We need an optical dividing head with its tailstock and bed, sold as one bench set. The buyers are toolrooms and gauge rooms that check gears, cams and splines, mark out, and sometimes take a light cut. They want an angle they can trust anywhere in a full turn: readable to 10 seconds, wrong by no more than 20, and visible to the inspector and a colleague at once. It should be quick to turn roughly, easy to trim, free to spin by hand during set-up, and lockable without moving the setting. This is a premium instrument, about 200 a year.

Work is up to 400 mm long, 250 mm across and 35 kg. Allow 400 N of end thrust and 15 N m of torque. The tailstock needs 20 mm of feed. Centre run-out must stay within 0.005 mm and the two centres in line within 0.02 mm. Cranking with no load should take 20 N or less. It has to fit 1.3 m by 450 mm of bench wherever the tailstock stands, cables aside, and weigh under 170 kg, since it will be moved with a hoist. Expect oily hands, oil splash and iron dust, so no mains inside the head. Changing a lamp mustn't upset the optical setting.

Customers already own Morse 4 tooling for the head, Morse 2 for the tailstock, and indicator stands that clamp in 14 mm T-slots. A stand must fit beside the largest work. Mains is 220 V, 50 Hz, and they want a 24 V, 2 A outlet for an accessory. We have turning, milling, grinding, gear cutting and sheet metal in house, and the usual outside foundries, forges, moulders, heat treaters, platers, and optical and electrical suppliers.

**Design reasoning**

**What the work demands**

At a reading radius of 66 mm, 20 seconds is 66 × 20/206,265 = 0.0064 mm. That figure governs the reading system. The loads are 400 N along the centres, 15 N m about them and 350 N of weight, which a lopsided workpiece can put almost wholly on one centre.

**Design decisions**

1. **Two slots and a 150 mm centre height.** Work of 125 mm radius clears the bed by 25 mm. With a single slot, the indicator stand would share the space under the work. A second slot 172 mm from the axis puts the stand's bolts 47 mm outside the largest work. Head, centres, 400 mm of work and tailstock take about 945 mm, so the bed is 1,060 mm long.

2. **Grey iron for bed, housing and tailstock.** At 200 a year, patterns pay for themselves, and castings give ribs, bosses and cored rooms that a weldment would need many plates for. The bed's deck is 16 mm thick but the T-slots are 23.5 mm deep, so a rib under each slot leaves 12.5 mm of iron below its floor. Three feet stand without rocking, and two 28 mm cross holes take lifting bars.

3. **Read the spindle, not the gearing.** The main gear has 0.03 mm of play at 37.5 mm radius, which is 165 seconds. A divided drum on the worm would carry that play, eight times the target, into the reading unless every angle were approached from the same side. A glass circle sits on the spindle instead, and the worm only turns it.

4. **Read both sides of the circle.** With one reading point, 0.0064 mm of eccentricity would use up the whole 20 seconds. A bridge of four mirrors and two lenses lays the lines from one side beside those opposite, and the middle of each pair is free of eccentricity.

5. **A screen instead of an eyepiece.** An eyepiece serves one person. At 42 times, 10 minutes of arc is 66 × 0.00291 × 42 = 8 mm on the ground glass, and a transversal scale parts it into 5 seconds. A 168 mm degree ring gives the whole degrees.

6. **Spindle bearings that fix the circle endwise.** A back-to-back pair of 7010 bearings in front carries 600 N of preload, above the 400 N thrust, so the circle stays in focus. A 6208 floats behind on a 200 N wave washer, so growth in length does not load the pair. The spindle is case-hardened 16MnCr5, ground, with a Morse 4 socket.

7. **Two worm stages joined by friction.** The main worm is 50:1 at module 1.5. On that alone, 10 seconds would be about 0.1 mm of travel at the crank handle. One stage of 2,500:1 would need 2,500 turns for a revolution. A second 50:1 worm drives the main worm shaft through two friction washers: 10 seconds becomes 7 degrees of the knob, and the washers slip when the handwheel is cranked. The main lead angle is atan(1.5/25) = 3.4 degrees, so the work does not drive the worm back.

8. **An eccentric to free the spindle.** The worm lies 7 mm off centre in a round carrier. A 40 degree swing lowers it 7 × sin 40 = 4.5 mm against 3 mm of working depth, leaving 1.5 mm clear. A slide would do the same but needs flat ways and gibs; this needs one bore. A stop screw sets the mesh.

9. **A brake that pulls endwise.** A screw bearing on the spindle's side would push it off centre. A bought electromagnetic brake draws a diaphragm-hung armature across 0.2 mm. It is rated at 30 N m, twice the need, and sits outside the rear wall, away from the glass.

10. **A partition in the housing.** Optics lie in front and the greased worm behind, with a lip seal on a spindle spacer and bushes on the cables between them.

11. **A tailstock that can be set in line.** Its groove is 0.5 mm wider than the slot tenons, and opposed screws shift it 0.25 mm either way. The quill travels 32 mm, so that a longer, tanged shank still leaves the 20 mm of feed. Fully out, with 350 N on the point 65 mm from the barrel, its stress is about 350 × 65/1,265 = 18 MPa.

12. **Supply on top of the head.** Beside it, the 134 mm case would make the set 517 mm wide. The transformer stays in that case, and only 24 V enters the head. Lamp, brake, pilot lamp and accessory draw 3.0 A, or 72 of the transformer's 80 VA.

**How it is made**

- Bed, housing, tailstock body: sand cast, stress relieved, machined. They need draft, even walls and stock on the seats.
- Spindle, quill, centres: turned, hardened, ground; the spindle has reliefs for the wheel.
- Worms: turned and thread cut. Wheels: bronze, hobbed straight across, so the main wheel's hub stays below the tooth roots.
- Rings, caps, spacers, carrier, barrel, circle hub, handwheels, handles, plunger, grip, drive pin, feed screw and nut: turned, with mating seats cut in one chucking.
- Bridge, reader, lamp bar, hood, lever, feed block, driver bar: milled; the hood's pockets have round corners.
- Covers, side plates and supply case: laser cut, the case bent, holes kept clear of bends.
- Bought: bearings, seals, brake, glass circle, lenses, mirrors, screen, transformer, switches, fasteners.

**Assembly, with the optics set before the box closes**

1. Put the bed on its feet and level it.
2. Fit tenons, bushes, partition seal, hood and screen to the housing; wire it while empty, then close the side cover.
3. Put the bridge in through the right side, the first rear spacer through the partition seal, and the circle in through the right side. Pass the spindle, with its front bearings and front spacer, through them from the front; add wheel, last spacer, rear bearing and index ring.
4. Fit the lamp bar. With the lamp lit, focus the lenses and centre the circle, then tighten the rear nut.
5. Fit degree ring, brake and rear cap.
6. Insert worm and carrier, run the wheel in, set the mesh, and close the service cover. Add lever, fine drive and handwheel.
7. Bolt the head to the bed, fit the driver, slide on the tailstock and align it.
8. Add the supply, plug in its lead, test earth and insulation, and calibrate.

**Check against the brief**

- Work 400 mm long, 250 mm across: met; 490 mm between centres with the tailstock's feet wholly on the bed, and 150 mm radius.
- Work 35 kg: strength met; the highest stress is about 21 MPa, at the root of the tail centre, and even soft tool steel yields only above 300. Sag of the centres: to be tested.
- Thrust 400 N: met; below the 600 N preload.
- Torque 15 N m: 400 N at the wheel's teeth. Tooth pressure is estimated at 400 MPa at 20 N m after running in; to be tested.
- Reading to 10 seconds: the scale parts 5 seconds, but 10 seconds is only 0.13 mm on the glass; to be tested by eye, with two people at the screen. Error of 20 seconds: to be tested.
- Quick to turn roughly: met; with the worm freed the spindle turns directly by hand, and the handwheel gives 7.2 degrees a turn.
- Easy to trim: 7 degrees of the knob for 10 seconds. Against 15 N m the worm shaft needs 0.3 N m before friction, but with a coefficient of 0.1 in the mesh 400 × 0.0125 × tan 9.5° = 0.8 N m, and the clutch slips at 0.7. Trimming under full load would therefore slip; clutch torque and crank radius must be worked out again together, then tested.
- Run-out 0.005 mm: to be tested. Alignment 0.02 mm: sideways the screws set it, to be tested; in height it is not assured, as the 0.03 mm position tolerance on each bore lets the centres differ by 0.03 mm. The tailstock's base must be ground to match its head.
- Free spin, full turn: met; the worm clears and nothing stops the turn. The spindle ends 1 mm short of the rear cap's end wall, which overlaps its rim by 0.5 mm and would rub if the two were level. Locking: 30 N m rated; shift on locking to be tested.
- Tailstock feed 20 mm: met, 32 mm with the centre supplied and 21 mm with a tanged Morse 2 shank (see below).
- Idle cranking 20 N: not yet shown; 17.6 N by estimate, to be measured. About 15% more clutch torque would reach 20 N, so the clutch nut must be set to a measured slip torque. With the handle 36 mm from the axis the clutch alone would take 0.7 N m/0.036 m = 19 N, and the whole about 22 N. It stands at 45 mm, giving 22 × 36/45 = 17.6 N. The handwheel is 112 mm across for it, and the fine knob 26 mm long, so that 17 mm of the knob stand out past the rim; the lever's grip clears the rim by 10 mm.
- Bench 1.3 m by 450 mm: met, 1.17 m with the tailstock at the bed's end, by 383 mm.
- Under 170 kg: met, 151 kg.
- Morse 4, Morse 2: met, with or without a tang. A tanged Morse 4 shank is 15 mm longer and would meet the spindle's 22 mm bore before it seats, so the bore is 25.7 mm wide behind the socket, to 122 mm from the nose. A tanged Morse 2 shank is 11 mm longer and meets the feed screw sooner. With 25 mm of travel it would leave 14 mm of feed; with 32 mm it leaves 32 − 11 = 21 mm, 1 mm of it for worn shanks that seat deeper.
- 14 mm slots, stand beside the work: met.
- 220 V supply, 24 V at 2 A, no mains in the head: met.
- Oil splash and iron dust: missed at the supply, whose case has open gaps round its panels and slits low on both sides; the head's sealing is to be tested. With mains inside, that risks shock and fire: the case must be sealed at every joint and fitting, and the transformer's heat in it then tested.
- Lamp change: through a 56 mm port, optics untouched; to be tried.
- Premium cost: not costed.

A weak spot I accept: the wheel has no throat, so new flanks touch at a point and must be run in. Another stays open: the handwheel has no overload slip, so cranking against the brake puts 30/0.0375 = 800 N on the teeth, twice the load at 15 N m. Either the teeth are shown by calculation to bear that, or the handwheel gets a slipping coupling.

To the buyer: the model that follows still has the unsealed supply case. That holds up its release, because it could hurt someone.

design.py (build123d, millimetres) builds the pieces and their assembly, and ends with product, the parts list, where each made piece names the folder of its shop programs. Its other words: bodies: what moves as one, the first standing still; joins: how the copies of a body hold; joints: a tree, each at 0 in the pose drawn; stops: copies that meet at the end of a range; couples: gears, screws, belts and cables; springs: their two ends; order: each copy with the way it comes from, and how far; show: about six seconds of the product at work; carries: the load of its use; yearly: how many are made in a year; spec: the ratings, loads, sizes and flows of such a product; harnesses: wires and cables with their ends, holds and runs, cut to length; tolerances: datums, sizes and fits that matter, by piece. Part 1 of 3:

FILE: design.py
"""Optical dividing head with tailstock, bed and lamp supply."""
from math import atan, cos, degrees, pi, radians, sin, sqrt, tan

from build123d import *

CUT = Mode.SUBTRACT
ON = (Align.CENTER, Align.CENTER, Align.MIN)
PITCH = {3: 0.5, 4: 0.7, 5: 0.8, 6: 1, 8: 1.25, 10: 1.5, 12: 1.75, 16: 2}
RUN, SLIP, LAPPED = 0.04, 0.02, 0.01  # play of running, sliding and hand-fitted faces
TIGHT, K5 = 0.02, 0.01  # interference, and that under a bearing
MT4, MT2 = (31.267, 0.0519, 102.5), (17.78, 0.05, 64)  # Morse tapers: mouth, narrowing a mm, shank
CENTRE_H = 150
CENTRE_HOLE = 3
BREAK = 0.4  # on cut edges that a hand meets

# Bed
BED_LEFT, BED_RIGHT, BED_NEAR, BED_FAR, BED_H = -254, 108, -785, 275, 80
NOTCH_X, NOTCH_Y, NOTCH_R = -108, -655, 30
SLOTS = (0, -172)
SLOT_W, SLOT_NECK, SLOT_ROOM, SLOT_DEPTH = 14, 14, 24, 23.5  # T-slot 14
BED_WALL, BED_RIBS, SLOT_RIB = 16, (-560, -350, -140, 70), (44, 20)
FEET, FOOT_H, LIFT_Y, LIFT_D = ((-228, 70), (82, 70), (-35, -560)), 20, (-455, -35), 28
TENON_L, TENON_H, TENON_SEAT = 22, 12, 7

# Housing
HEAD_W, HEAD_L, HEAD_H, HEAD_EDGE = 244, 250, 245, 2.5
WALL, SOLE, FRAME, CORE_R, CAST_STOCK = 12, 16, 14, 4, 3
PARTITION, WORM_WALL = (137, 147), 20  # the partition keeps the worm's grease from the optics
BORE_D, SEAL_D, SEAL_T, BOSS_D, FRONT_BOSS, REAR_BOSS, RING_PCD = 80, 72, 8, 112, 42, 24, 94
POCKET_W, POCKET_H, POCKET_L, BOLT_Y, BOLT_HOLE = 70, 21, 34, 18, 13.5
HEAD_TENONS = (60, HEAD_L - 60)
PLUG_X, PLUG_Z = 83, 45
COVER_L, COVER_H, COVER_T, COVER_R, COVER_Z, COVER_GAP, LEDGE = 230, 228, 4, 6, 124, 0.6, 11
COVER_SCREWS = [(u, v) for u in (-88, 88) for v in (-108, 108)] + [(-109, 22), (109, 22)]
SWITCHES = ((86, -19), (94, -93))
SWITCH_ROOM = 24  # in the wall behind the cover
PLATE, PLATE_AT = (50, 33, 1), (-86, 64)
SERVICE_T, GASKET_T, PORT_D, PORTS = 3, 1, 56, ((-27, -22), (55, -22))  # right side; one port for the lamp, one to grease the worm

# Spindle, from front to rear
NOSE, NOSE_D, NUT_D, NUT_T, RING_D, INDEX_T, INDEX_ANGLE, RING_GAP = 30, 52, 66, 6, 168, 13, 60, 0.3
DIAL_T = NOSE - NUT_T - RING_GAP - INDEX_T
TICK_DEEP, TICK_L = 0.2, (3, 4.5)
FRONT_BEARING, REAR_BEARING = (50, 59.6, BORE_D, 32), (40, 52.8, BORE_D, 18)  # a pair of 7010, back to back, and a 6208
COLLAR_D, WHEEL_BORE, TAIL_D, THROUGH_D, SPACER_D, SPACER_L, WHEEL_T = 58, 42, 35, 22, 50, 50, 20
FRONT_Y, FRONT_SPACER, HUB_L, HUB_FLANGE, CENTRING = 4, 30, 44, (92, 10), 0.2
GLASS_D, GLASS_BORE, GLASS_T, GLASS_Y = 144, 62, 6, 68
WHEEL_KEY, BRAKE_KEY, HAND_KEY = (12, 8, 18, 5), (10, 6, 20, 3.7), (5, 5, 10, 3)  # DIN 6885 width, height, length, depth in the shaft
FRONT_END = FRONT_Y + FRONT_BEARING[3]
HUB_Y = FRONT_END + FRONT_SPACER
WHEEL_Y = HUB_Y + HUB_L + SPACER_L + WHEEL_T / 2
REAR_Y = WHEEL_Y + WHEEL_T / 2 + SPACER_L
REAR_END = REAR_Y + REAR_BEARING[3]

# Brake, on the rear wall under its cap
BRAKE_D, BRAKE_BORE, BRAKE_L, BRAKE_FLANGE, BRAKE_PCD, BRAKE_LEADS = 100, 62, 22, (125, 4), 112, 47
AIR_GAP, ARMATURE_L, BRAKE_HUB = 0.2, 6, (90, 10)
CAP_BORE, CAP_DEEP, CAP_T, CAP_PCD, CAP_HOLE = 126, 40, 4, 144, 32
BRAKE_HUB_Y = HEAD_L + BRAKE_L + ARMATURE_L
SPINDLE_L = NOSE + HEAD_L + CAP_DEEP - 1  # turns clear of the cap's end wall

# Worm drive; places along the worm are measured outward from the spindle's axis
MAIN, FINE = (1.5, 50, 25), (1, 50, 16)  # module, teeth of the wheel, pitch diameter of the worm
MAIN_PLAY, BACKLASH, ECCENTRIC, SWING, WEAR = 0.03, 0.08, 7, 40, 4  # the stop screw gives WEAR degrees more to close the mesh
RIM_D, RIM_T = MAIN[0] * (MAIN[1] + 2), 16
WORM_Z, FINE_V = CENTRE_H - (MAIN[0] * MAIN[1] + MAIN[2]) / 2, (FINE[0] * FINE[1] + FINE[2]) / 2
WORM_HALF, JOURNAL_D, THRUST_D, THRUST_T, THRUST_NUT, HAND_BORE = 18, 20, 35, 4, 6, 16  # needle thrust bearings AXK 2035
CARRIER_W, CARRIER_D, CARRIER_BOSS, DOG_W, STOP_W, STOP_R, NIPPLE_W = 45, 56, 84, 80, 111, 34, 128
SEAT_W = HEAD_W / 2 - COVER_T
FLANGE_D, LEVER_W, LEVER_T, LEVER_R, LEVER_BORE = 74, 138, 18, 38, 64
PLUNGER_U, CLAMP_U, SLIT_V, SLIT_U, SLIT_W = 82, 60, 8, 69, 4
PLUNGER_D, PLUNGER_NECK, SPRING_BORE, SPRING_DEEP, SPRING_L, PULL = 6, 8, 12, 15, 10.5, 4.5
GRIP_D, GRIP_L = 17, 26
BLOCK_W, BLOCK_T, BLOCK_R, BLOCK_TOP = 168, 28, 34, 53
BLOCK_FLOOR, BLOCK_POCKET, SPIGOT_D, SPIGOT_L, SPIGOT_DEEP, BLOCK_PCD, FINE_BORE, FINE_T = 8, 60, 40, 1.7, 2, 48, 18, 9
KNOB_D, KNOB_L, KNOB_RECESS, FINE_HALF = 24, 26, (24, 3), 12  # the knob stands out past the handwheel's rim
OIL_HOLES = ((23, 15), (-27, 14), (-30, 18))
HAND_D, HAND_W, HAND_T, CAP_D, CAP_H, CRANK_R, CRANK_ANGLE = 112, 199, 13, 40, 4, 45, 25
HANDLE_D, HANDLE_L = 18, 40
FINE_W = BLOCK_W + (BLOCK_T - FINE_T) / 2
FRICTION_T, CLUTCH_L, CLUTCH_THREAD = 1.5, 3.5, 15  # the spring's 220 N on two friction washers slip at 0.7 N m
HUB_W = FINE_W + FINE_T + FRICTION_T
SHAFT_END = HAND_W + HAND_T - CAP_H

# Optics. The bridge lays the lines of the circle's far side beside those of the near side; the middle of each pair is free of
# the circle's eccentricity. At 42 times, 10 minutes are 8 mm on the screen, whose transversal scale parts them into 5 seconds.
HOOD_Y, HOOD_Z, HOOD_B, HOOD_H, HOOD_TOP, HOOD_FOOT, HOOD_FACE, HOOD_TILT = 114, 143, 61, 93, 10, 17, 59, 38
SCREEN, SCREEN_R, BEVEL, LIGHT_WAY = (45, 43, 2), 3, 6, (38, 36, 6.5)
HOOD_SCREWS, LIGHT_WINDOW = ((24, 70), (24, 10), (-14, 10)), (34, 38, 52)
READ_R, READ_ANGLE, OPTIC_D = 66, 22, 14  # the diameter that is read points at the screen, so the lines lie level on it
BRIDGE_HALF, BRIDGE_Y, BRIDGE_T, BRIDGE_PCD, CROSS_Y, RELAY_X = 88, (-42, 60), 22, 98, 48, 33
BAR_IN, BAR_B, BAR_SCREWS, FOOT_IN, LEG_T = 53, 30, (-9, 9), 77, 10
BRIDGE_MID, BRIDGE_END, GLASS_END = FRONT_BOSS + BRIDGE_T / 2, FRONT_BOSS + BRIDGE_T, GLASS_Y + GLASS_T
LENS_AT, FOCUS_THREAD, MIRROR_L, MIRROR_FLAT = GLASS_END + 5, (20.32, 0.706, 14), 20, 6  # the objective is focused in its RMS thread
READER_GAP, READER_END, READER_SETS = LENS_AT + 8, HOOD_Y + MIRROR_L, (LENS_AT + 14, HOOD_Y + 15)
CONDENSER_AT, CONDENSER_L, LAMP_AT, LAMP_BAR = GLASS_END + 3, 9, 98, (46, 110)

# Centres and driver
POINT_D, DRIVER_Y, DRIVER, DRIVER_ANGLE = 20, 60, (146, 44, 20), 52
DRAW_THREAD = (16, 24)  # DIN 228 A, for the drawbar
DRIVER_HOLE, DRIVER_SLOT, PIN_U, PIN_D, PIN_L = -58, (48, 24), 55, 24, 24
FORK_W, FORK_DEEP, FORK_SCREW = 10, 16, 17  # takes the tail of the work's dog, which a screw clamps

# Tailstock; places along the barrel are measured back from its nose
TAIL_Y, TAIL_W, TAIL_L, TAIL_H, SIDE_T = -373, 72, 94, 155, 4
LAND_W, LAND_H, LAND_GAP, LAND_NOTCH = 50, 165, 17, (8, 48)
TOE_W, TOE_L, TOE_H, TOE_BOLT, RECESS = 64, 36, 20, 19, (6, 22)
WINDOW, WINDOW_Z, TAIL_SETS, TAIL_TENONS = (60, 70), 85, (-25, 25), (-42, 42)
SET_OVER, SET_OVER_Z = 0.25, 4  # opposed screws shift the body on its tenons until the centres are in line
SIDE_SCREWS = [(y, z) for y in (-38, 38) for z in (52, 122)]
BARREL_D, BARREL_L, BARREL_NOSE_D, BARREL_NOSE = 32, 160, 42, 33
QUILL_D, QUILL_L, QUILL_OUT, STROKE, KEY_AT, CLAMP_AT = 25, 112, 2, (-2, 30), 22, 12
FEED_D, EJECT, FEED_NUT, BUSH_D, BARREL_DEEP = 10, 3, (18, 20), 14, 145  # left-hand thread, so that clockwise feeds the quill out
FEED_TIP = MT2[2] - QUILL_OUT - STROKE[0]  # meets the centre when the quill is home
TAIL_WHEEL_D, TAIL_WHEEL_T, TAIL_HUB_D, TAIL_HUB_L, TAIL_CRANK_R, TAIL_CRANK_ANGLE, TAIL_POINT = 70, 12, 30, 15, 24, 215, 33
CROSS_PIN = 8

# Supply
CASE_W, CASE_L, CASE_H, SHEET, CASE_AT, CASE_TURN, PAD_H = 134, 180, 152, 1.5, (23, 11), -3, 6
PANEL_W, PANEL_H, PANEL_BACK, LIP, LIP_Z = 118, 142, 7, 17, (20, 137)
STANDOFFS = [(y, z) for y in (17, CASE_L - 17) for z in (40, 109)]
SLEEVE_EARTH = (90, 120)
SKIRT_H = 32  # the chassis forms the foot of the right wall
TOGGLE, PILOT, SOCKET = (27, 31), (-40, 118), (18, 118)
FUSES, CORD_ENTRY, COIL_Y, COIL_FEET = ((30, 110), (-35, 65)), (-35, 120), 90, (-48, 48)

# Wiring
CORD_D, LEAD_D = 6.5, 5
TOOTHED_T, RING_T, PLAIN_T = 0.5, 0.8, 0.8  # an earth ring lies between a toothed and a plain washer
EARTH_STACK = TOOTHED_T + RING_T + PLAIN_T
TAB, TAB_X = (0.8, 2.8, 6), (-3, 3)  # push-on tabs DIN 46244 2.8 x 0.8
TOGGLE_IN, FUSE_IN, PILOT_IN, SOCKET_IN = 14, 28, 20, 18  # from the mounting face to the tabs
COIL_TAB_X, COIL_TAB_Y, COIL_TAB_Z = (-12, 12), 26, 57  # the secondary in front, the primary behind
OUTLET, OUTLET_D, OUTLET_FLAT, OUTLET_IN, OUTLET_OUT, LEAD_PLUG_L = (-25, 22), 17, 7.8, 16, 14, 52  # M17 pair for the head's lead
REAR_EARTHS = ((0, 95), (0, 125), (0, 65))  # a stud each for cord, sleeve and outlet
POST_X, POST_Y, POST_H = 54, (COIL_Y - 22, COIL_Y + 22), 20  # tie posts hold the looms off transformer and floor
TIE_MOUNT, MOUNT_H = (-5, 65), 4.5  # behind the front panel
CLAMP_PITCH, CLAMP_Z, TERMINAL_B, TERMINAL_H, TERMINAL_END = 4, 7, 25, 17, 9  # terminal blocks, two clamps a pole on each side
CASE_POLES, CASE_TERMINALS, HEAD_POLES, HEAD_TERMINALS = 2, Pos(-20, 40) * Rot(0, 0, 90), 4, Pos(72, 85)
INLET, HEAD_EARTH, WIRE_HOLE, BRAKE_HOLE = (60, 60), (20, 110), 10, 7
WIRE_WAYS = (INLET, (PLUG_X, PLUG_Z))  # in the partition, drilled through the holes of the gland and the right screw plug
CLIPS, CLIP_ARM, CLIP_T = ((30, 63, 180), (-55, 63, 180), (78, 203, 135)), 10, 1.2  # x and y of the screw, and the angle


def polar(r, angle):
    return Vector(r * cos(radians(angle)), r * sin(radians(angle)))


def half_section(*corners):
    """The half section of a turned piece: (diameter, z) or (diameter, z, chamfer) at each corner."""
    at = [Vector(c[0] / 2, 0, c[1]) for c in corners]
    points = []
    for k, c in enumerate(corners):
        sides = (at[k - 1], at[(k + 1) % len(at)])
        points += [at[k] + (s - at[k]).normalized() * c[2] for s in sides] if len(c) > 2 else [at[k]]
    return Face(Wire.make_polygon(points))


class Turned(BasePartObject):
    """A half section revolved about z."""

    def __init__(self, *corners, mode=Mode.ADD):
        super().__init__(Solid.revolve(half_section(*corners), 360, Axis.Z), mode=mode)


class Tapped(Turned):
    """A blind thread below z = 0, with its core hole two and a half pitches deeper."""

    def __init__(self, d, depth, pitch=None):
        pitch = pitch or PITCH[d]
        core, floor = d - pitch, -depth - 2.5 * pitch
        super().__init__((0, 0), (d, 0), (d, -depth), (core, -depth), (core, floor), (0, floor), mode=CUT)


class Groove(Turned):
    """A groove turned down to d, from z on."""

    def __init__(self, d, z, width):
        super().__init__((d, z), (d + 20, z), (d + 20, z + width), (d, z + width), mode=CUT)


class Vee(Turned):
    """A 90 degree groove about z, turned down to a flat root of diameter d."""

    def __init__(self, d, z, flat, outside):
        mouth = (flat + outside - d) / 2
        super().__init__((d, z - flat / 2), (outside, z - mouth), (outside, z + mouth), (d, z + flat / 2), mode=CUT)


class Block(BasePartObject):
    """A box between two values of x, y and z."""

    def __init__(self, x, y, z, mode=Mode.ADD):
        size, corner = [abs(b - a) for a, b in (x, y, z)], [min(pair) for pair in (x, y, z)]
        super().__init__(Solid.make_box(*size, Plane(corner)), mode=mode)


def facing(at, way, x_dir=None):
    """A place whose z points that way."""
    return Location(Plane(origin=at, x_dir=x_dir, z_dir=way))


def centre_hole(z):
    """The corners of the 60 degree hole by which a shaft's lower end runs on the lathe's centre."""
    return (0, z + CENTRE_HOLE / 2 / tan(radians(30))), (CENTRE_HOLE, z)


def key_seat(size, shaft, at):
    """The floor of a keyway on the +x side of a shaft."""
    with BuildSketch(Plane.YZ.offset(shaft / 2 - size[3])) as s, Locations((0, at)):
        SlotOverall(size[2], size[0], rotation=90)
    return s.sketch


def worm_grooves(gear, backlash, middle, half, angle):
    """The turns of a right-hand worm's groove; at z = middle its ridge points to that angle."""
    module, _, d = gear
    lead, root, tip = pi * module, d / 2 - 1.25 * module, d / 2 + module + 0.2
    flank = [(r, lead / 4 + backlash / 2 + (r - d / 2) * tan(radians(20))) for r in (root, tip)]
    section = Face(Wire.make_polygon([(r, 0, w) for r, w in flank] + [(r, 0, -w) for r, w in flank[::-1]]))
    turn = Solid.sweep(section, Wire(Edge.make_helix(lead, lead, d / 2)), is_frenet=True)
    count = int(half / lead) + 2
    return [Pos(0, 0, middle + lead * (k + 0.5 - angle / 360)) * turn for k in range(-count, count)]


def lead_angle(gear):
    return degrees(atan(gear[0] / gear[2]))


def wheel_teeth(gear, width, backlash):
    """Involute teeth, slanted to the worm's lead angle."""
    module, teeth, _ = gear
    pitch = module * teeth / 2
    base, root, tip = pitch * cos(radians(20)), pitch - 1.25 * module, pitch + module
    roll = lambda r: (t := sqrt(max((r / base) ** 2 - 1, 0))) - atan(t)
    half = lambda r: degrees((pi * module / 2 - backlash) / (2 * pitch) + roll(pitch) - roll(r))
    twist, step, edges = degrees(width * tan(radians(lead_angle(gear))) / pitch), 360 / teeth, []
    for k in range(teeth):
        a = k * step - twist / 2
        up, down = ([polar(r, a + side * half(r)) for r in (root, pitch, tip)] for side in (-1, 1))
        edges += [Edge.make_three_point_arc(*up), Edge.make_line(up[2], down[2]), Edge.make_three_point_arc(*down[::-1]),
                  Edge.make_line(down[0], polar(root, a + step - half(root)))]
    return Solid.extrude_linear_with_rotation(Face(Wire(edges)), (0, 0, 0), (0, 0, width), twist)


# ---------------------------------------------------------------- bed
BED_OUTLINE = [(BED_RIGHT, BED_NEAR), (BED_RIGHT, BED_FAR), (BED_LEFT, BED_FAR), (BED_LEFT, NOTCH_Y), (NOTCH_X, NOTCH_Y), (NOTCH_X, BED_NEAR)]


def t_slot(x):
    side = [(SLOT_W / 2, BED_H + 10), (SLOT_W / 2, BED_H - SLOT_NECK), (SLOT_ROOM / 2, BED_H - SLOT_NECK), (SLOT_ROOM / 2, BED_H - SLOT_DEPTH)]
    return [(x + u, z) for u, z in side] + [(x - u, z) for u, z in side[::-1]]


def bed_cells():
    """The drafted rooms between the ribs under the bed, each bridged by the rib that holds a T-slot."""
    cells, half, deep = [], BED_WALL / 2, BED_H - BED_WALL
    for x0, x1, y0, slot in ((NOTCH_X + BED_WALL, BED_RIGHT - BED_WALL, BED_NEAR, SLOTS[0]), (BED_LEFT + BED_WALL, NOTCH_X, NOTCH_Y, SLOTS[1])):
        ribs = (y0 + half, *BED_RIBS, BED_FAR - half)
        for a, b in zip(ribs, ribs[1:]):
            with BuildPart() as cell:
                with BuildSketch(Plane.XY.offset(-10)), Locations(((x0 + x1) / 2, (a + b) / 2)):
                    RectangleRounded(x1 - x0 + 2, b - a - BED_WALL + 4, 12)
                extrude(amount=deep + 10, taper=2)
                with BuildSketch(Plane.XZ), Locations((slot, deep)):
                    Trapezoid(SLOT_RIB[0] + 8, SLOT_RIB[1], 78, rotation=180, align=(Align.CENTER, Align.MIN))
                extrude(amount=-BED_NEAR, both=True, mode=CUT)
                fillet(cell.edges().filter_by_position(Axis.Z, deep - SLOT_RIB[1] - 1, deep + 1), CORE_R)
            cells.append(cell.part)
    return cells


def foot_pads(stock=0):
    with BuildPart() as p, Locations(*[(x, y, -stock) for x, y in FEET]):
        Cone(22, 25, BED_H - BED_WALL + 2 + stock, align=ON)
    return p.part


def make_bed():
    with BuildPart() as p:
        with BuildSketch() as plan:
            Polygon(*BED_OUTLINE, align=None)
            fillet(plan.vertices().sort_by_distance((NOTCH_X, NOTCH_Y))[0], NOTCH_R)
        extrude(amount=BED_H)
        add(bed_cells(), mode=CUT)
        add(foot_pads())
        for x in SLOTS:
            with BuildSketch(Plane.XZ):
                Polygon(*t_slot(x), align=None)
            extrude(amount=-BED_NEAR, both=True, mode=CUT)
        levels = p.faces().group_by(Axis.Z)
        ends = [f for y in (BED_NEAR, NOTCH_Y, BED_FAR) for f in p.faces().filter_by_position(Axis.Y, y - 0.1, y + 0.1)]
        rims = ShapeList(e for f in levels[0] + levels[-1] + ends for e in f.outer_wire().edges())
        chamfer(rims - rims.sort_by_distance((NOTCH_X - NOTCH_R, NOTCH_Y, BED_H / 2))[:1], BREAK)
        with Locations(*[facing((x, y, 0), (0, 0, -1)) for x, y in FEET]):
            Tapped(16, 36)
        with Locations(*[facing((0, y, LIFT_D), (1, 0, 0)) for y in LIFT_Y]):  # holes for lifting bars
            Hole(LIFT_D / 2)
        chamfer(p.edges(Select.LAST).filter_by(GeomType.LINE, reverse=True), BREAK)
    return p.part


# ---------------------------------------------------------------- head
CARRIER_Y = WHEEL_Y + ECCENTRIC
SIDE_FACE = Plane((-SEAT_W, HEAD_L / 2, COVER_Z), (0, -1, 0), (-1, 0, 0))
CARRIER_FACE = Plane((-SEAT_W, CARRIER_Y, WORM_Z), (0, -1, 0), (-1, 0, 0))
CARRIER_UV = (HEAD_L / 2 - CARRIER_Y, WORM_Z - COVER_Z)
RIGHT_FACE = Plane((HEAD_W / 2, HEAD_L / 2, COVER_Z), (0, 1, 0), (1, 0, 0))
OPTIC_AXES = Plane((0, 0, CENTRE_H), (1, 0, 0), (0, 1, 0)).location * Rot(0, 0, READ_ANGLE)
HOOD_UV = Vector(HEAD_L / 2 - HOOD_Y, HOOD_Z - COVER_Z)
# The sector in which the stop pin swings, from the stop screw to its far wall
STOP_POCKET = [polar(r, a) + polar(2.5 * abs(side), a + 90 * side) for r, a, side in (
    (20, 90 + WEAR, 1), (41, 90 + WEAR, 1), (41, 90 - SWING / 2, 0), (41, 90 - SWING, -1), (20, 90 - SWING, -1))]
RING_SCREWS, BRAKE_SCREWS = ([polar(pcd / 2, a) for a in range(45, 360, 90)] for pcd in (RING_PCD, BRAKE_PCD))
CAP_SCREWS = [polar(CAP_PCD / 2, a) for a in range(0, 360, 90)]
BRIDGE_SCREWS = [polar(BRIDGE_PCD / 2, a) for a in (40, 140, 220, 320)]
SERVICE_SCREWS = COVER_SCREWS + [((sum(PARTITION) - HEAD_L) / 2, v) for _, v in COVER_SCREWS[:2]]
REAR_SETS = ((DOG_W, WORM_Z, 26), (STOP_W, WORM_Z + STOP_R, 45))  # carrier screw and stop screw, with the depth of their counterbores


def terminal_holes(poles, place=Pos()):
    """The two fixing holes of a terminal block."""
    return [(place * Pos(s * (poles * CLAMP_PITCH + TERMINAL_END / 2), 0)).position for s in (-1, 1)]


SOLE_HOLES = [*terminal_holes(HEAD_POLES, HEAD_TERMINALS), Vector(HEAD_EARTH), *[Vector(x, y) for x, y, _ in CLIPS]]  # tapped M4


def service_opening():
    with BuildSketch() as s:
        RectangleRounded(COVER_L - 2 * LEDGE, COVER_H - 2 * LEDGE, COVER_R)
    return s.sketch


def service_windows():
    """The openings of the two rooms in the right wall."""
    with BuildSketch() as s:
        add(service_opening())
        with Locations(((sum(PARTITION) - HEAD_L) / 2, 0)):
            Rectangle(PARTITION[1] - PARTITION[0], HEAD_H, mode=CUT)
        fillet([v for v in s.vertices() if abs(v.X) < COVER_L / 4], COVER_R)
    return s.sketch


def housing_room():
    """The two cored rooms and their openings; stock stays on the seat of the bridge."""
    with BuildPart() as p:
        Block((FRAME - HEAD_W / 2, HEAD_W / 2 - FRAME), (WALL, PARTITION[0]), (SOLE, HEAD_H - WALL))
        Block((WORM_WALL - HEAD_W / 2, HEAD_W / 2 - FRAME), (PARTITION[1], HEAD_L - WALL), (SOLE, HEAD_H - WALL))
        for y, long in ((0, FRONT_BOSS + CAST_STOCK), (HEAD_L, -REAR_BOSS)):
            with BuildSketch(Plane.XZ.offset(-y)), Locations((0, CENTRE_H)):
                Circle(BOSS_D / 2)
            extrude(amount=-long, mode=CUT)
        with Locations((0, 0, 0), (0, HEAD_L, 0)):
            Box(POCKET_W + 20, 2 * POCKET_L + 20, SOLE + POCKET_H + 10, align=ON, mode=CUT)
        fillet(p.edges(), CORE_R)
        extrude(RIGHT_FACE.offset(CAST_STOCK) * service_windows(), -CAST_STOCK - FRAME - CORE_R)
        with BuildSketch(CARRIER_FACE) as boss:
            Circle(CARRIER_BOSS / 2)
            Rectangle(WALL + 4, WORM_Z, align=(Align.CENTER, Align.MAX))
            Rectangle(HEAD_L - CARRIER_Y, WALL + 8, align=(Align.MAX, Align.CENTER))
            fillet([v for v in boss.vertices() if abs(Vector(v).length - CARRIER_BOSS / 2) < 0.01 and v.X < CARRIER_BOSS / 3], CORE_R + 2)
            with Locations((CARRIER_Y - PARTITION[0], 0)):
                Rectangle(HEAD_L, HEAD_H, align=(Align.MIN, Align.CENTER), mode=CUT)
        extrude(amount=CARRIER_W - SEAT_W, mode=CUT)
    return p.part


def housing_outside():
    with BuildPart() as p:
        Block((-HEAD_W / 2, HEAD_W / 2), (0, HEAD_L), (0, HEAD_H))
        chamfer(p.edges(), HEAD_EDGE)
    return p.part


def make_housing():
    front, rear = Plane.XZ, Plane((0, HEAD_L, 0), (1, 0, 0), (0, 1, 0))
    with BuildPart() as p:
        add(housing_outside())
        add(housing_room(), mode=CUT)
        Block((-BOSS_D / 2 - 1, BOSS_D / 2 + 1), (FRONT_BOSS, FRONT_BOSS + CAST_STOCK), (CENTRE_H - BOSS_D / 2 - 1, CENTRE_H + BOSS_D / 2 + 1), mode=CUT)
        with BuildSketch(SIDE_FACE):
            RectangleRounded(COVER_L + 2 * COVER_GAP, COVER_H + 2 * COVER_GAP, COVER_R + COVER_GAP)
        extrude(amount=COVER_T, mode=CUT)
        with BuildSketch(front, front.offset(-HEAD_L)), Locations((0, SOLE + POCKET_H / 2)):
            SlotOverall(POCKET_W, POCKET_H)
        extrude(amount=POCKET_L, both=True, mode=CUT)
        with Locations(front), Locations((-PLUG_X, PLUG_Z), (PLUG_X, PLUG_Z)):  # closed by screw plugs
            CounterBoreHole(6, 9, 2.5, WALL)
        for w, z, deep in REAR_SETS:
            with Locations(rear), Locations((-w, -z)):
                CounterBoreHole(4, 4.5, deep, HEAD_L - CARRIER_Y)
        left, ends = p.faces().sort_by(Axis.X)[0], p.faces().sort_by(Axis.Y)
        chamfer([e for wall in (left, ends[0], ends[-1]) for e in wall.inner_wires().edges()], BREAK)
        with BuildSketch(SIDE_FACE):
            with Locations(*SWITCHES):
                Circle(SWITCH_ROOM / 2)
            with Locations(HOOD_UV):
                with Locations(*HOOD_SCREWS):
                    Circle(2.25)
                with Locations((0, LIGHT_WINDOW[2])):
                    RectangleRounded(*LIGHT_WINDOW[:2], 6)
        extrude(amount=-FRAME, mode=CUT)
        for face, screws in ((SIDE_FACE, COVER_SCREWS), (RIGHT_FACE, SERVICE_SCREWS)):
            with Locations(face), Locations(*screws):
                Tapped(4, 10)
        with Locations(CARRIER_FACE):
            Hole(CARRIER_D / 2, SEAT_W - CARRIER_W + 1)
        with BuildSketch(CARRIER_FACE) as stop:
            Polygon(*STOP_POCKET[::-1], align=None)
            fillet(stop.vertices(), 2.5)
        extrude(amount=STOP_W - SEAT_W - 5, mode=CUT)
        with Locations(front), Locations((0, CENTRE_H)):
            CounterBoreHole(SEAL_D / 2, BORE_D / 2, FRONT_END, PARTITION[1] + 1)
            with Locations(*RING_SCREWS):
                Tapped(5, 14)
        with Locations(OPTIC_AXES * Rot(180, 0, 0)), Locations(*BRIDGE_SCREWS):
            CounterBoreHole(2.75, 5, 6, FRONT_BOSS)
        with Locations(rear):
            with Locations((0, -CENTRE_H)):
                Hole(BORE_D / 2, REAR_BOSS + 1)
                with Locations(*BRAKE_SCREWS):
                    Tapped(5, 9.5)
                with Locations(*CAP_SCREWS):
                    Hole(2.5, WALL)
                with Locations((0, BRAKE_LEADS)):
                    Hole(BRAKE_HOLE / 2, REAR_BOSS + 1)
            with Locations((INLET[0], -INLET[1])):
                Hole(6, WALL)
        with Locations(front.offset(-PARTITION[0])), Locations(*WIRE_WAYS):
            Hole(WIRE_HOLE / 2, PARTITION[1] - PARTITION[0])
        Box(SLOT_W, 2 * HEAD_L, 2 * TENON_SEAT, mode=CUT)
        with BuildSketch(), Locations((0, 0), (0, HEAD_L)):  # open to the ends, so that the bolts slide out and the head lifts off
            SlotCenterToCenter(2 * BOLT_Y, BOLT_HOLE, rotation=90)
        extrude(amount=SOLE + 1, mode=CUT)
        with Locations(*[(0, y) for y in HEAD_TENONS]):
            Cylinder(2.5, SOLE + 1, align=ON, mode=CUT)
        with Locations(*SOLE_HOLES):
            Cylinder(2, SOLE + 1, align=ON, mode=CUT)
    return p.part


PLUNGER_HOLES = [(Vector(CARRIER_UV) + polar(PLUNGER_U, a), PLUNGER_D + more) for a, more in ((0, 0), (-SWING, 1))]  # in mesh, and out of it


def cover_blank():
    with BuildSketch() as s:
        RectangleRounded(COVER_L, COVER_H, COVER_R)
        with Locations(CARRIER_UV):
            Circle(FLANGE_D / 2 + 2, mode=CUT)
        with Locations(*SWITCHES):
            Circle(6.15, mode=CUT)
        with Locations(HOOD_UV - (0, COVER_GAP)):
            RectangleRounded(HOOD_B + 2 * COVER_GAP, COVER_H, 1, align=(Align.CENTER, Align.MIN), mode=CUT)
    return s.sketch


def make_side_cover():
    with BuildPart() as p:
        extrude(cover_blank(), COVER_T)
        with Locations((0, 0, COVER_T)):
            with Locations(*COVER_SCREWS):
                CounterSinkHole(2.25, 4.3, counter_sink_angle=90)
            for at, d in PLUNGER_HOLES:
                with Locations(at):
                    Hole(d / 2)
    return p.part


def service_blank(openings):
    with BuildSketch() as s:
        RectangleRounded(COVER_L, COVER_H, COVER_R)
        with Locations(*SERVICE_SCREWS):
            Circle(2.25, mode=CUT)
        add(openings, mode=CUT)
    return s.sketch


def service_ports():
    with BuildSketch() as s, Locations(*PORTS):
        Circle(PORT_D / 2)
    return s.sketch


def make_service_cover():
    with BuildPart() as p:
        extrude(service_blank(service_ports()), SERVICE_T)
    return p.part


def make_gasket():
    with BuildPart() as p:
        extrude(service_blank(service_windows()), GASKET_T)
    return p.part


def make_rating_plate():
    with BuildPart() as p:
        with BuildSketch():
            RectangleRounded(*PLATE[:2], 1.5)
        extrude(amount=PLATE[2])
    return p.part


HOOD_DOWN = polar(HOOD_FACE, 180 - HOOD_TILT)  # along the screen, as (up, out)
SCREEN_FACE = Plane((0, HOOD_H + HOOD_DOWN.X / 2, HOOD_TOP + HOOD_DOWN.Y / 2), (1, 0, 0), (0, sin(radians(HOOD_TILT)), cos(radians(HOOD_TILT))))


def hood_side():
    with BuildSketch(Plane.YZ) as s:
        Polygon((0, -COVER_T), (HOOD_H, -COVER_T), (HOOD_H, HOOD_TOP), Vector(HOOD_H, HOOD_TOP) + HOOD_DOWN, (0, HOOD_FOOT), align=None)
        fillet(s.vertices(), 3)
    return s.sketch


def make_hood():
    with BuildPart() as p:
        extrude(hood_side(), HOOD_B / 2, both=True)
        fillet(p.faces().filter_by(Plane.YZ).edges(), 2)
        with BuildSketch(SCREEN_FACE):
            RectangleRounded(*SCREEN[:2], SCREEN_R)
        extrude(amount=-BEVEL - SCREEN[2], mode=CUT)
        with BuildSketch(SCREEN_FACE.offset(-BEVEL)):
            RectangleRounded(*SCREEN[:2], SCREEN_R)
        extrude(amount=BEVEL + 1, taper=-30, mode=CUT)
        with BuildSketch(SCREEN_FACE):
            RectangleRounded(*LIGHT_WAY)
        extrude(amount=-HOOD_H, mode=CUT)
        with Locations(*[facing((u, v, -COVER_T), (0, 0, -1)) for u, v in HOOD_SCREWS]):
            Tapped(4, 11.5)
    return p.part


READER_SCREWS = [(-(BRIDGE_HALF + FOOT_IN) / 2, y) for y in BAR_SCREWS]
RELAY_SETS, RELAY_KEYS = ([s * (RELAY_X + x) for s in (-1, 1)] for x in (-4, 4))  # an eccentric key slides each lens into focus
MIRROR_SETS = [facing((s * (READ_R + MIRROR_L - 5), CROSS_Y, BRIDGE_MID - s * MIRROR_FLAT), (0, 0, -s)) for s in (-1, 1)]


def bridge_outline():
    with BuildSketch() as s, Locations((0, sum(BRIDGE_Y) / 2)):
        RectangleRounded(2 * BRIDGE_HALF, BRIDGE_Y[1] - BRIDGE_Y[0], 3)
    return s.sketch


def make_bridge():
    """Four mirrors and two lenses lead the light round the spindle, from one side of the circle to the other."""
    with BuildPart() as p:
        extrude(Pos(0, 0, FRONT_BOSS) * bridge_outline(), BRIDGE_T)
        with Locations((0, 0, BRIDGE_END)):
            Hole(COLLAR_D / 2 + 2)
            with Locations((-READ_R, 0), (READ_R, 0)):
                Hole(4, BRIDGE_T / 2)
        with Locations(facing((0, CROSS_Y, BRIDGE_MID), (1, 0, 0))):
            Hole(OPTIC_D / 2)
        with Locations(*[facing((x, BRIDGE_Y[0], BRIDGE_MID), (0, -1, 0)) for x in (-READ_R, READ_R)]):
            Hole(OPTIC_D / 2, CROSS_Y - BRIDGE_Y[0])
        with Locations(*[facing((x, BRIDGE_Y[1], BRIDGE_MID), (0, 1, 0)) for x in RELAY_SETS + RELAY_KEYS]):
            Hole(2, BRIDGE_Y[1] - CROSS_Y)
        with Locations(*MIRROR_SETS):
            Cylinder(2, BRIDGE_T, align=ON, mode=CUT)
        with Locations(*[facing(at + (0, 0, FRONT_BOSS), (0, 0, -1)) for at in BRIDGE_SCREWS]):
            Tapped(5, 11)
        with Locations(*[facing((*at, FRONT_BOSS), (0, 0, -1)) for at in READER_SCREWS]):
            CounterBoreHole(2.25, 4, 5, BRIDGE_T)
        with Locations(*[facing((BRIDGE_HALF, y, BRIDGE_MID), (1, 0, 0)) for y in BAR_SCREWS]):
            Tapped(4, 8)
    return p.part


def make_reader():
    """Stands on the bridge, straddles the glass circle and holds objective and mirror in line."""
    d, pitch, long = FOCUS_THREAD
    with BuildPart() as p:
        Block((-BRIDGE_HALF, -BAR_IN), (-BAR_B / 2, BAR_B / 2), (BRIDGE_END, READER_END))
        Block((-FOOT_IN, 0), (-BAR_B, BAR_B), (0, READER_GAP), mode=CUT)
        with Locations(facing((-READ_R, 0, READER_GAP), (0, 0, -1))):
            Tapped(d, long, pitch)
            Hole(OPTIC_D / 2, READER_END - READER_GAP)
        with Locations(facing((-BRIDGE_HALF, 0, HOOD_Y), (-1, 0, 0))):
            Hole(9, BRIDGE_HALF - READ_R)
        with Locations(*[facing((-READ_R, -BAR_B / 2, z), (0, -1, 0)) for z in READER_SETS]):
            Hole(2, BAR_B / 2)
        with Locations(*[facing((*at, BRIDGE_END), (0, 0, -1)) for at in READER_SCREWS]):
            Tapped(4, 10)
    return p.part


LAMP_SEAT, LAMP_DEEP = BRIDGE_HALF + LEG_T, 39


def make_lamp_bar():
    with BuildPart() as p:
        Block((BAR_IN, LAMP_SEAT), (-BAR_B / 2, BAR_B / 2), LAMP_BAR)
        Block((0, BRIDGE_HALF), (-BAR_B, BAR_B), (0, CONDENSER_AT), mode=CUT)
        with Locations(facing((READ_R, 0, CONDENSER_AT), (0, 0, -1))):
            CounterBoreHole(4, OPTIC_D / 2, CONDENSER_L, LAMP_AT - CONDENSER_AT)
        with Locations(facing((LAMP_SEAT, 0, LAMP_AT), (1, 0, 0))):
            CounterBoreHole(5.5, 6, 10, LAMP_DEEP)  # M12 x 1 for the lamp
        with Locations(*[facing((LAMP_SEAT, y, BRIDGE_MID), (1, 0, 0)) for y in BAR_SCREWS]):
            Hole(2.25, LEG_T)
    return p.part


def morse(taper, depth):
    return taper[0] - taper[1] * depth


DIAL_SEAT, FRONT_SEAT = NUT_T + DIAL_T, NOSE + FRONT_Y
SPACER_SEAT, WHEEL_SEAT, REAR_SEAT, TAIL_SEAT = NOSE + FRONT_END, NOSE + HUB_Y - 2, NOSE + REAR_Y - 1, NOSE + REAR_END + 11
SOCKET_L, BRAKE_KEY_Y = MT4[2] + 4.5, BRAKE_HUB_Y - 2
TANG_L = SOCKET_L + 15  # room for the tang of a longer shank
SPINDLE_RELIEFS = ((FRONT_BEARING[0] - 0.6, FRONT_SEAT, 2), (REAR_BEARING[0] - 2.4, NOSE + REAR_END - 3, 3))
SPINDLE_KEYS = ((WHEEL_KEY, WHEEL_BORE, NOSE + WHEEL_Y), (BRAKE_KEY, TAIL_D, NOSE + BRAKE_KEY_Y))


def make_spindle():
    d1, d2, end = FRONT_BEARING[0], REAR_BEARING[0], NOSE + REAR_END - 1
    with BuildPart() as p:
        Turned((MT4[0], 0), (NOSE_D, 0, 1), (NOSE_D, DIAL_SEAT), (COLLAR_D, DIAL_SEAT, 1), (COLLAR_D, FRONT_SEAT, 0.5),
               (d1 + K5, FRONT_SEAT), (d1 + K5, SPACER_SEAT), (d1 - SLIP, SPACER_SEAT), (d1 - SLIP, WHEEL_SEAT, 1), (WHEEL_BORE - SLIP, WHEEL_SEAT),
               (WHEEL_BORE - SLIP, REAR_SEAT, 0.5), (d2 + K5, REAR_SEAT), (d2 + K5, end), (d2, end), (d2, TAIL_SEAT, 1),
               (TAIL_D - SLIP, TAIL_SEAT), (TAIL_D - SLIP, SPINDLE_L, 1), (THROUGH_D, SPINDLE_L),
               (THROUGH_D, TANG_L), (morse(MT4, SOCKET_L), TANG_L),
               (morse(MT4, SOCKET_L), SOCKET_L))  # MT4 socket; M52 x 1.5 and M40 x 1.5 for the nuts
        for relief in SPINDLE_RELIEFS:
            Groove(*relief)
        for size, d, at in SPINDLE_KEYS:
            extrude(key_seat(size, d, at), size[1], mode=CUT)
    return p.part


def tick(angle):
    """The section of a line that a 60 degree point engraves on the rim of a ring."""
    return [polar(RING_D / 2 - TICK_DEEP, angle) + polar(r, angle + a) for r, a in ((0, 0), (1, -30), (1, 30))]


SEAL_Y = FRONT_Y - 2 - SEAL_T


def make_index_ring():
    """Its spigot clamps the outer rings of the front bearings against the housing's shoulder."""
    end, floor = INDEX_T + FRONT_Y + TIGHT, INDEX_T + SEAL_Y
    with BuildPart() as p:
        Turned((COLLAR_D + 1, 0, BREAK), (RING_D, 0, BREAK), (RING_D, INDEX_T, 0.5), (BORE_D - RUN, INDEX_T), (BORE_D - RUN, end, 0.5),
               (SEAL_D, end, 0.5), (SEAL_D, floor), (COLLAR_D + 1, floor))
        with Locations(*[facing(at, (0, 0, -1)) for at in RING_SCREWS]):
            CounterBoreHole(2.75, 5, 5.5, INDEX_T)
        with BuildSketch():
            Polygon(*tick(180 + INDEX_ANGLE), align=None)
        extrude(amount=INDEX_T, mode=CUT)
    return p.part


def degree_ring_blank():
    with BuildPart() as p:
        Turned((NOSE_D + RUN, 0, 0.5), (RING_D, 0, 1), (RING_D, DIAL_T), (NOSE_D + RUN, DIAL_T, 0.5))
    return p.part


def make_degree_ring():
    with BuildPart() as p:
        add(degree_ring_blank())
        for long in TICK_L:
            with BuildSketch(Plane.XY.offset(DIAL_T)):
                add([Face(Wire.make_polygon(tick(a))) for a in range(360) if long == TICK_L[a % 5 == 0]])
            extrude(amount=-long, mode=CUT)
    return p.part


NUT_HOLES = (NUT_D + NOSE_D) / 4  # for a pin spanner


def make_ring_nut():
    with BuildPart() as p:
        Turned((NOSE_D, 0), (NUT_D, 0, 0.5), (NUT_D, NUT_T, 0.5), (NOSE_D, NUT_T))
        with PolarLocations(NUT_HOLES, 2):
            Hole(1.5)
    return p.part


def make_rear_cap():
    rim, wall, top = CAP_PCD + 12, CAP_BORE + 2 * CAP_T, CAP_DEEP + CAP_T
    with BuildPart() as p:
        Turned((CAP_BORE, 0), (rim, 0), (rim, CAP_T, 0.5), (wall, CAP_T), (wall, top, 2), (CAP_HOLE, top), (CAP_HOLE, CAP_DEEP), (CAP_BORE, CAP_DEEP))
        with Locations(*CAP_SCREWS):
            Hole(2.75)
    return p.part


HUB_BORE, HUB_FACES = WHEEL_BORE + 2 * CENTRING, (GLASS_END - HUB_Y, GLASS_END - HUB_Y + HUB_FLANGE[1])
CENTRING_SCREWS = [facing(polar(HUB_FLANGE[0] / 2, a) + (0, 0, sum(HUB_FACES) / 2), polar(1, a)) for a in range(45, 360, 90)]


def make_circle_hub():
    """Four screws shift it on the turning spindle until the circle's lines run true; the lock nut then clamps it."""
    flange, (a, b) = HUB_FLANGE[0], HUB_FACES
    with BuildPart() as p:
        Turned((HUB_BORE, 0), (GLASS_BORE - 0.2, 0, 0.5), (GLASS_BORE - 0.2, a), (flange, a, 0.5), (flange, b, 0.5),
               (COLLAR_D, b), (COLLAR_D, HUB_L, 0.5), (HUB_BORE, HUB_L))
        with Locations(*CENTRING_SCREWS):
            Hole(2.5, flange / 2 - 10)
    return p.part


def make_front_spacer():
    with BuildPart() as p:
        Turned((FRONT_BEARING[0] + 0.1, 0), (COLLAR_D, 0), (COLLAR_D, FRONT_SPACER), (FRONT_BEARING[0] + 0.1, FRONT_SPACER))
    return p.part


def make_spacer():
    with BuildPart() as p:
        Turned((WHEEL_BORE + 0.1, 0), (SPACER_D, 0, 1), (SPACER_D, SPACER_L, 1), (WHEEL_BORE + 0.1, SPACER_L))
    return p.part


WHEEL_KEYWAY, HAND_KEYWAY = WHEEL_BORE / 2 + 3.3, HAND_BORE / 2 + 2.3


def wheel_blank():
    half, rim = WHEEL_T / 2, RIM_T / 2
    with BuildPart() as p:
        Turned((WHEEL_BORE, -half, 0.5), (COLLAR_D, -half), (COLLAR_D, -rim), (RIM_D, -rim), (RIM_D, rim), (COLLAR_D, rim), (COLLAR_D, half), (WHEEL_BORE, half, 0.5))
    return p.part


def make_worm_wheel():
    """It is run in with its worm until the flanks bear on a band 4 wide; the stop screw then closes the mesh."""
    with BuildPart() as p:
        add(wheel_blank())
        add(Pos(0, 0, -WHEEL_T / 2) * wheel_teeth(MAIN, WHEEL_T, MAIN_PLAY), mode=Mode.INTERSECT)  # hobbed right across, with no throat
        Block((0, WHEEL_KEYWAY), (-WHEEL_KEY[0] / 2, WHEEL_KEY[0] / 2), (-WHEEL_T, WHEEL_T), mode=CUT)
    return p.part


def fine_wheel_blank():
    tip = FINE[0] * (FINE[1] + 2)
    with BuildPart() as p:
        Turned((HAND_BORE, 0, 0.5), (tip, 0), (tip, FINE_T), (HAND_BORE, FINE_T, 0.5))
    return p.part


def make_fine_wheel():
    """Free on the worm shaft: it carries the shaft round through the friction washers, and slips when the handwheel is cranked."""
    with BuildPart() as p:
        add(wheel_teeth(FINE, FINE_T, BACKLASH))
        Turned((0, 0), (HAND_BORE + 1, 0), (HAND_BORE, 0.5), (HAND_BORE, FINE_T - 0.5), (HAND_BORE + 1, FINE_T), (0, FINE_T), mode=CUT)
    return p.part


THRUST = (CARRIER_W - THRUST_T, BLOCK_W - SPIGOT_DEEP)  # a nut draws both bearings against the carrier, without end play
NUT_W, HAND_SEAT, CLUTCH_SEAT = THRUST[1] + THRUST_T, FINE_W - FRICTION_T - 0.5, HAND_W + 0.5
WORM_NECK = (MAIN[2] - 3 * MAIN[0], WORM_HALF, 10)
# The room for grease between the two journals, and the run-out of the clutch nut's thread
SHAFT_RELIEFS = ((JOURNAL_D - 1.5, CARRIER_W + 25, 70), (CLUTCH_THREAD - 1.5, CLUTCH_SEAT, 2))
HAND_KEY_W = (HUB_W + HAND_W) / 2

def worm_shaft_blank():
    tip, d, end, collar = MAIN[2] + 2 * MAIN[0], JOURNAL_D - SLIP, HAND_BORE - RUN, THRUST[0] - 4
    with BuildPart() as p:
        Turned(*centre_hole(-WORM_HALF), (tip, -WORM_HALF, 2), (tip, collar), (THRUST_D, collar, 0.5), (THRUST_D, THRUST[0], 0.5), (d, THRUST[0]),
               (d, NUT_W - 2), (JOURNAL_D, NUT_W - 1.8), (JOURNAL_D, HAND_SEAT, 0.5), (end, HAND_SEAT), (end, CLUTCH_SEAT),
               (CLUTCH_THREAD, CLUTCH_SEAT), (CLUTCH_THREAD, SHAFT_END, 0.5), (0, SHAFT_END))  # M20 x 1 and M15 x 1
        for relief in (WORM_NECK, *SHAFT_RELIEFS):
            Groove(*relief)
    return p.part


def make_worm_shaft():
    with BuildPart() as p:
        add(worm_shaft_blank())
        for groove in worm_grooves(MAIN, 0, 0, WORM_HALF, 90):
            add(groove & Solid.make_cylinder(THRUST_D, 2 * WORM_HALF + 2, Plane((0, 0, -WORM_HALF - 1))) or [], mode=CUT)
        with Locations((0, 0, SHAFT_END)):
            Tapped(6, 14)
        extrude(key_seat(HAND_KEY, HAND_BORE, HAND_KEY_W), HAND_KEY[1], mode=CUT)
    return p.part


BLOCK_SCREWS = [polar(BLOCK_PCD / 2, a) for a in (140, 210, 280)]
# A cone-point screw bears on the inner flank of this vee and draws the carrier's flange onto the housing
VEE_W, VEE_DEEP, VEE_FLAT, CONE_TIP = DOG_W + 0.5, 3.5, 2, 2


def carrier_blank():
    d = CARRIER_D - RUN
    with BuildPart() as p:
        Turned((0, CARRIER_W), (d, CARRIER_W, 1), (d, SEAT_W), (FLANGE_D, SEAT_W, 0.5), (FLANGE_D, LEVER_W, 0.5),
               (LEVER_BORE - SLIP, LEVER_W), (LEVER_BORE - SLIP, BLOCK_W, 0.5), (0, BLOCK_W))
        Vee(CARRIER_D - 2 * VEE_DEEP, VEE_W, VEE_FLAT, CARRIER_D)
    return p.part


def make_carrier():
    """The worm lies off centre in it, so that the lever swings the worm out of mesh."""
    with BuildPart() as p:
        add(carrier_blank())
        with Locations((ECCENTRIC, 0, BLOCK_W)):
            CounterBoreHole(JOURNAL_D / 2, SPIGOT_D / 2, SPIGOT_DEEP)
            with Locations(*BLOCK_SCREWS):
                Tapped(4, 10)
        with Locations(facing((0, CARRIER_D / 2, STOP_W), (0, 1, 0))):
            Hole(2.5, 12)
        with Locations(facing((-FLANGE_D / 2, 0, NIPPLE_W), (-1, 0, 0))):  # grease for the journals and thrust bearings
            CounterBoreHole(2.5, 3, 8, FLANGE_D / 2 + ECCENTRIC)
    return p.part


def lever_outline():
    knee, heel = polar(LEVER_R, 80) + polar(64, -10), polar(LEVER_R, -60) + polar(44, 30)
    with BuildSketch() as s:
        with BuildLine():
            FilletPolyline(polar(LEVER_R, -60), heel, (PLUNGER_U + 4, heel.Y), (PLUNGER_U + 14, 0), knee, polar(LEVER_R, 80), radius=(10, 5, 5, 5))
            CenterArc((0, 0), LEVER_R, 80, 220)
        make_face()
    return s.sketch


SLIT = [(LEVER_BORE / 2 - 5, SLIT_V), (SLIT_U, SLIT_V), (SLIT_U, -18)]
CLAMP_SEAT = 20


def make_lever():
    with BuildPart() as p:
        extrude(lever_outline(), LEVER_T)
        Hole(LEVER_BORE / 2)
        with BuildSketch():
            for a, b in zip(SLIT, SLIT[1:]):
                SlotArc(Edge.make_line(a, b), SLIT_W)
        extrude(amount=LEVER_T, mode=CUT)
        with Locations(facing((PLUNGER_U, 0, 0), (0, 0, -1))):
            CounterBoreHole(PLUNGER_NECK / 2, SPRING_BORE / 2, SPRING_DEEP)
        with Locations(facing((CLAMP_U, CLAMP_SEAT, LEVER_T / 2), (0, 1, 0))):
            Turned((0, 20), (11, 20), (11, 0), (6.6, 0), (6.6, SLIT_V - CLAMP_SEAT), (6, SLIT_V - CLAMP_SEAT), (6, -40), (0, -40), mode=CUT)
    return p.part


SPRING_W = LEVER_W + SPRING_DEEP - SPRING_L
GRIP_W = LEVER_W + LEVER_T
PLUNGER_RELIEF = (4.7, GRIP_W, 2)


def make_plunger():
    a, collar, neck, stop = SEAT_W + COVER_T + 0.5, SPRING_BORE - 0.05, PLUNGER_NECK - 0.05, LEVER_W + SPRING_DEEP - PULL
    with BuildPart() as p:
        Turned((0, SEAT_W + 0.5), (PLUNGER_D - 0.2, SEAT_W + 0.5, 0.5), (PLUNGER_D - 0.2, a), (8, a, 0.5), (8, LEVER_W), (collar, LEVER_W, 0.3),
               (collar, SPRING_W, 0.3), (9, SPRING_W), (9, stop), (neck, stop), (neck, GRIP_W, 0.3), (6, GRIP_W), (6, GRIP_W + 10, 0.5), (0, GRIP_W + 10))
        Groove(*PLUNGER_RELIEF)
    return p.part


def make_grip():
    with BuildPart() as p:
        Turned((0, 0), (GRIP_D, 0, 0.5), (GRIP_D, GRIP_L, 1.5), (0, GRIP_L))
        with Locations(Rot(180, 0, 0)):
            Tapped(6, 12)
    return p.part


def block_outline():
    with BuildSketch() as s:
        Circle(BLOCK_R)
        Rectangle(2 * BLOCK_R, BLOCK_TOP, align=(Align.CENTER, Align.MIN))
        fillet(s.vertices().group_by(Axis.Y)[-1], 1.5)
    return s.sketch


def make_feed_block():
    with BuildPart() as p:
        extrude(block_outline(), BLOCK_T)
        Turned((0, -SPIGOT_L), (SPIGOT_D - RUN, -SPIGOT_L, 0.5), (SPIGOT_D - RUN, 0), (0, 0))
        with Locations((0, 0, BLOCK_T)):
            CounterBoreHole(THRUST_D / 2 + 0.5, BLOCK_POCKET / 2, BLOCK_T - BLOCK_FLOOR)
        with Locations((0, 0, BLOCK_FLOOR)), Locations(*BLOCK_SCREWS):
            CounterSinkHole(2.25, 4.6, BLOCK_FLOOR, 90)
        with Locations(facing((BLOCK_R, FINE_V, BLOCK_T / 2), (1, 0, 0))):
            CounterBoreHole(FINE_BORE / 2, KNOB_RECESS[0] / 2, KNOB_RECESS[1])
        with Locations(*[facing((u, BLOCK_TOP, w), (0, 1, 0)) for u, w in OIL_HOLES]):
            Hole(1.25, BLOCK_TOP - FINE_V)
        with Locations(facing((0, BLOCK_TOP, BLOCK_T / 2), (0, 1, 0))):  # grease hole
            Hole(3, BLOCK_TOP - FINE_V)
    return p.part


FINE_END, KNOB_AT = -BLOCK_R - 0.2, BLOCK_R + 2
# The thread runs out down the 45 degree flank of a neck at each end, so that it ends blunt
FINE_NECK_D, FINE_NECK_FLAT = FINE[2] - 3 * FINE[0], 2
FINE_NECK_AT = FINE_HALF + (FINE_BORE - FINE_NECK_D + FINE_NECK_FLAT) / 2
FINE_NECKS = [(FINE_NECK_D, z, FINE_NECK_FLAT, FINE_BORE) for z in (-FINE_NECK_AT, FINE_NECK_AT)]


def fine_worm_blank():
    d, collar = FINE_BORE - RUN, BLOCK_R - KNOB_RECESS[1]
    with BuildPart() as p:
        Turned((0, FINE_END), (d, FINE_END, 0.5), (d, collar), (21, collar), (21, KNOB_AT), (KNOB_D, KNOB_AT, 0.8),
               (KNOB_D, KNOB_AT + KNOB_L, 0.8), (0, KNOB_AT + KNOB_L))  # the knob is knurled
        for neck in FINE_NECKS:
            Vee(*neck)
    return p.part


def make_fine_worm():
    with BuildPart() as p:
        add(fine_worm_blank())
        for groove in worm_grooves(FINE, BACKLASH, 0, FINE_NECK_AT, 270):
            add(groove & Solid.make_cylinder(KNOB_D, 2 * FINE_NECK_AT, Plane((0, 0, -FINE_NECK_AT))) or [], mode=CUT)
        with Locations(facing((0, 0, FINE_END), (0, 0, -1))):
            Tapped(6, 10)
    return p.part
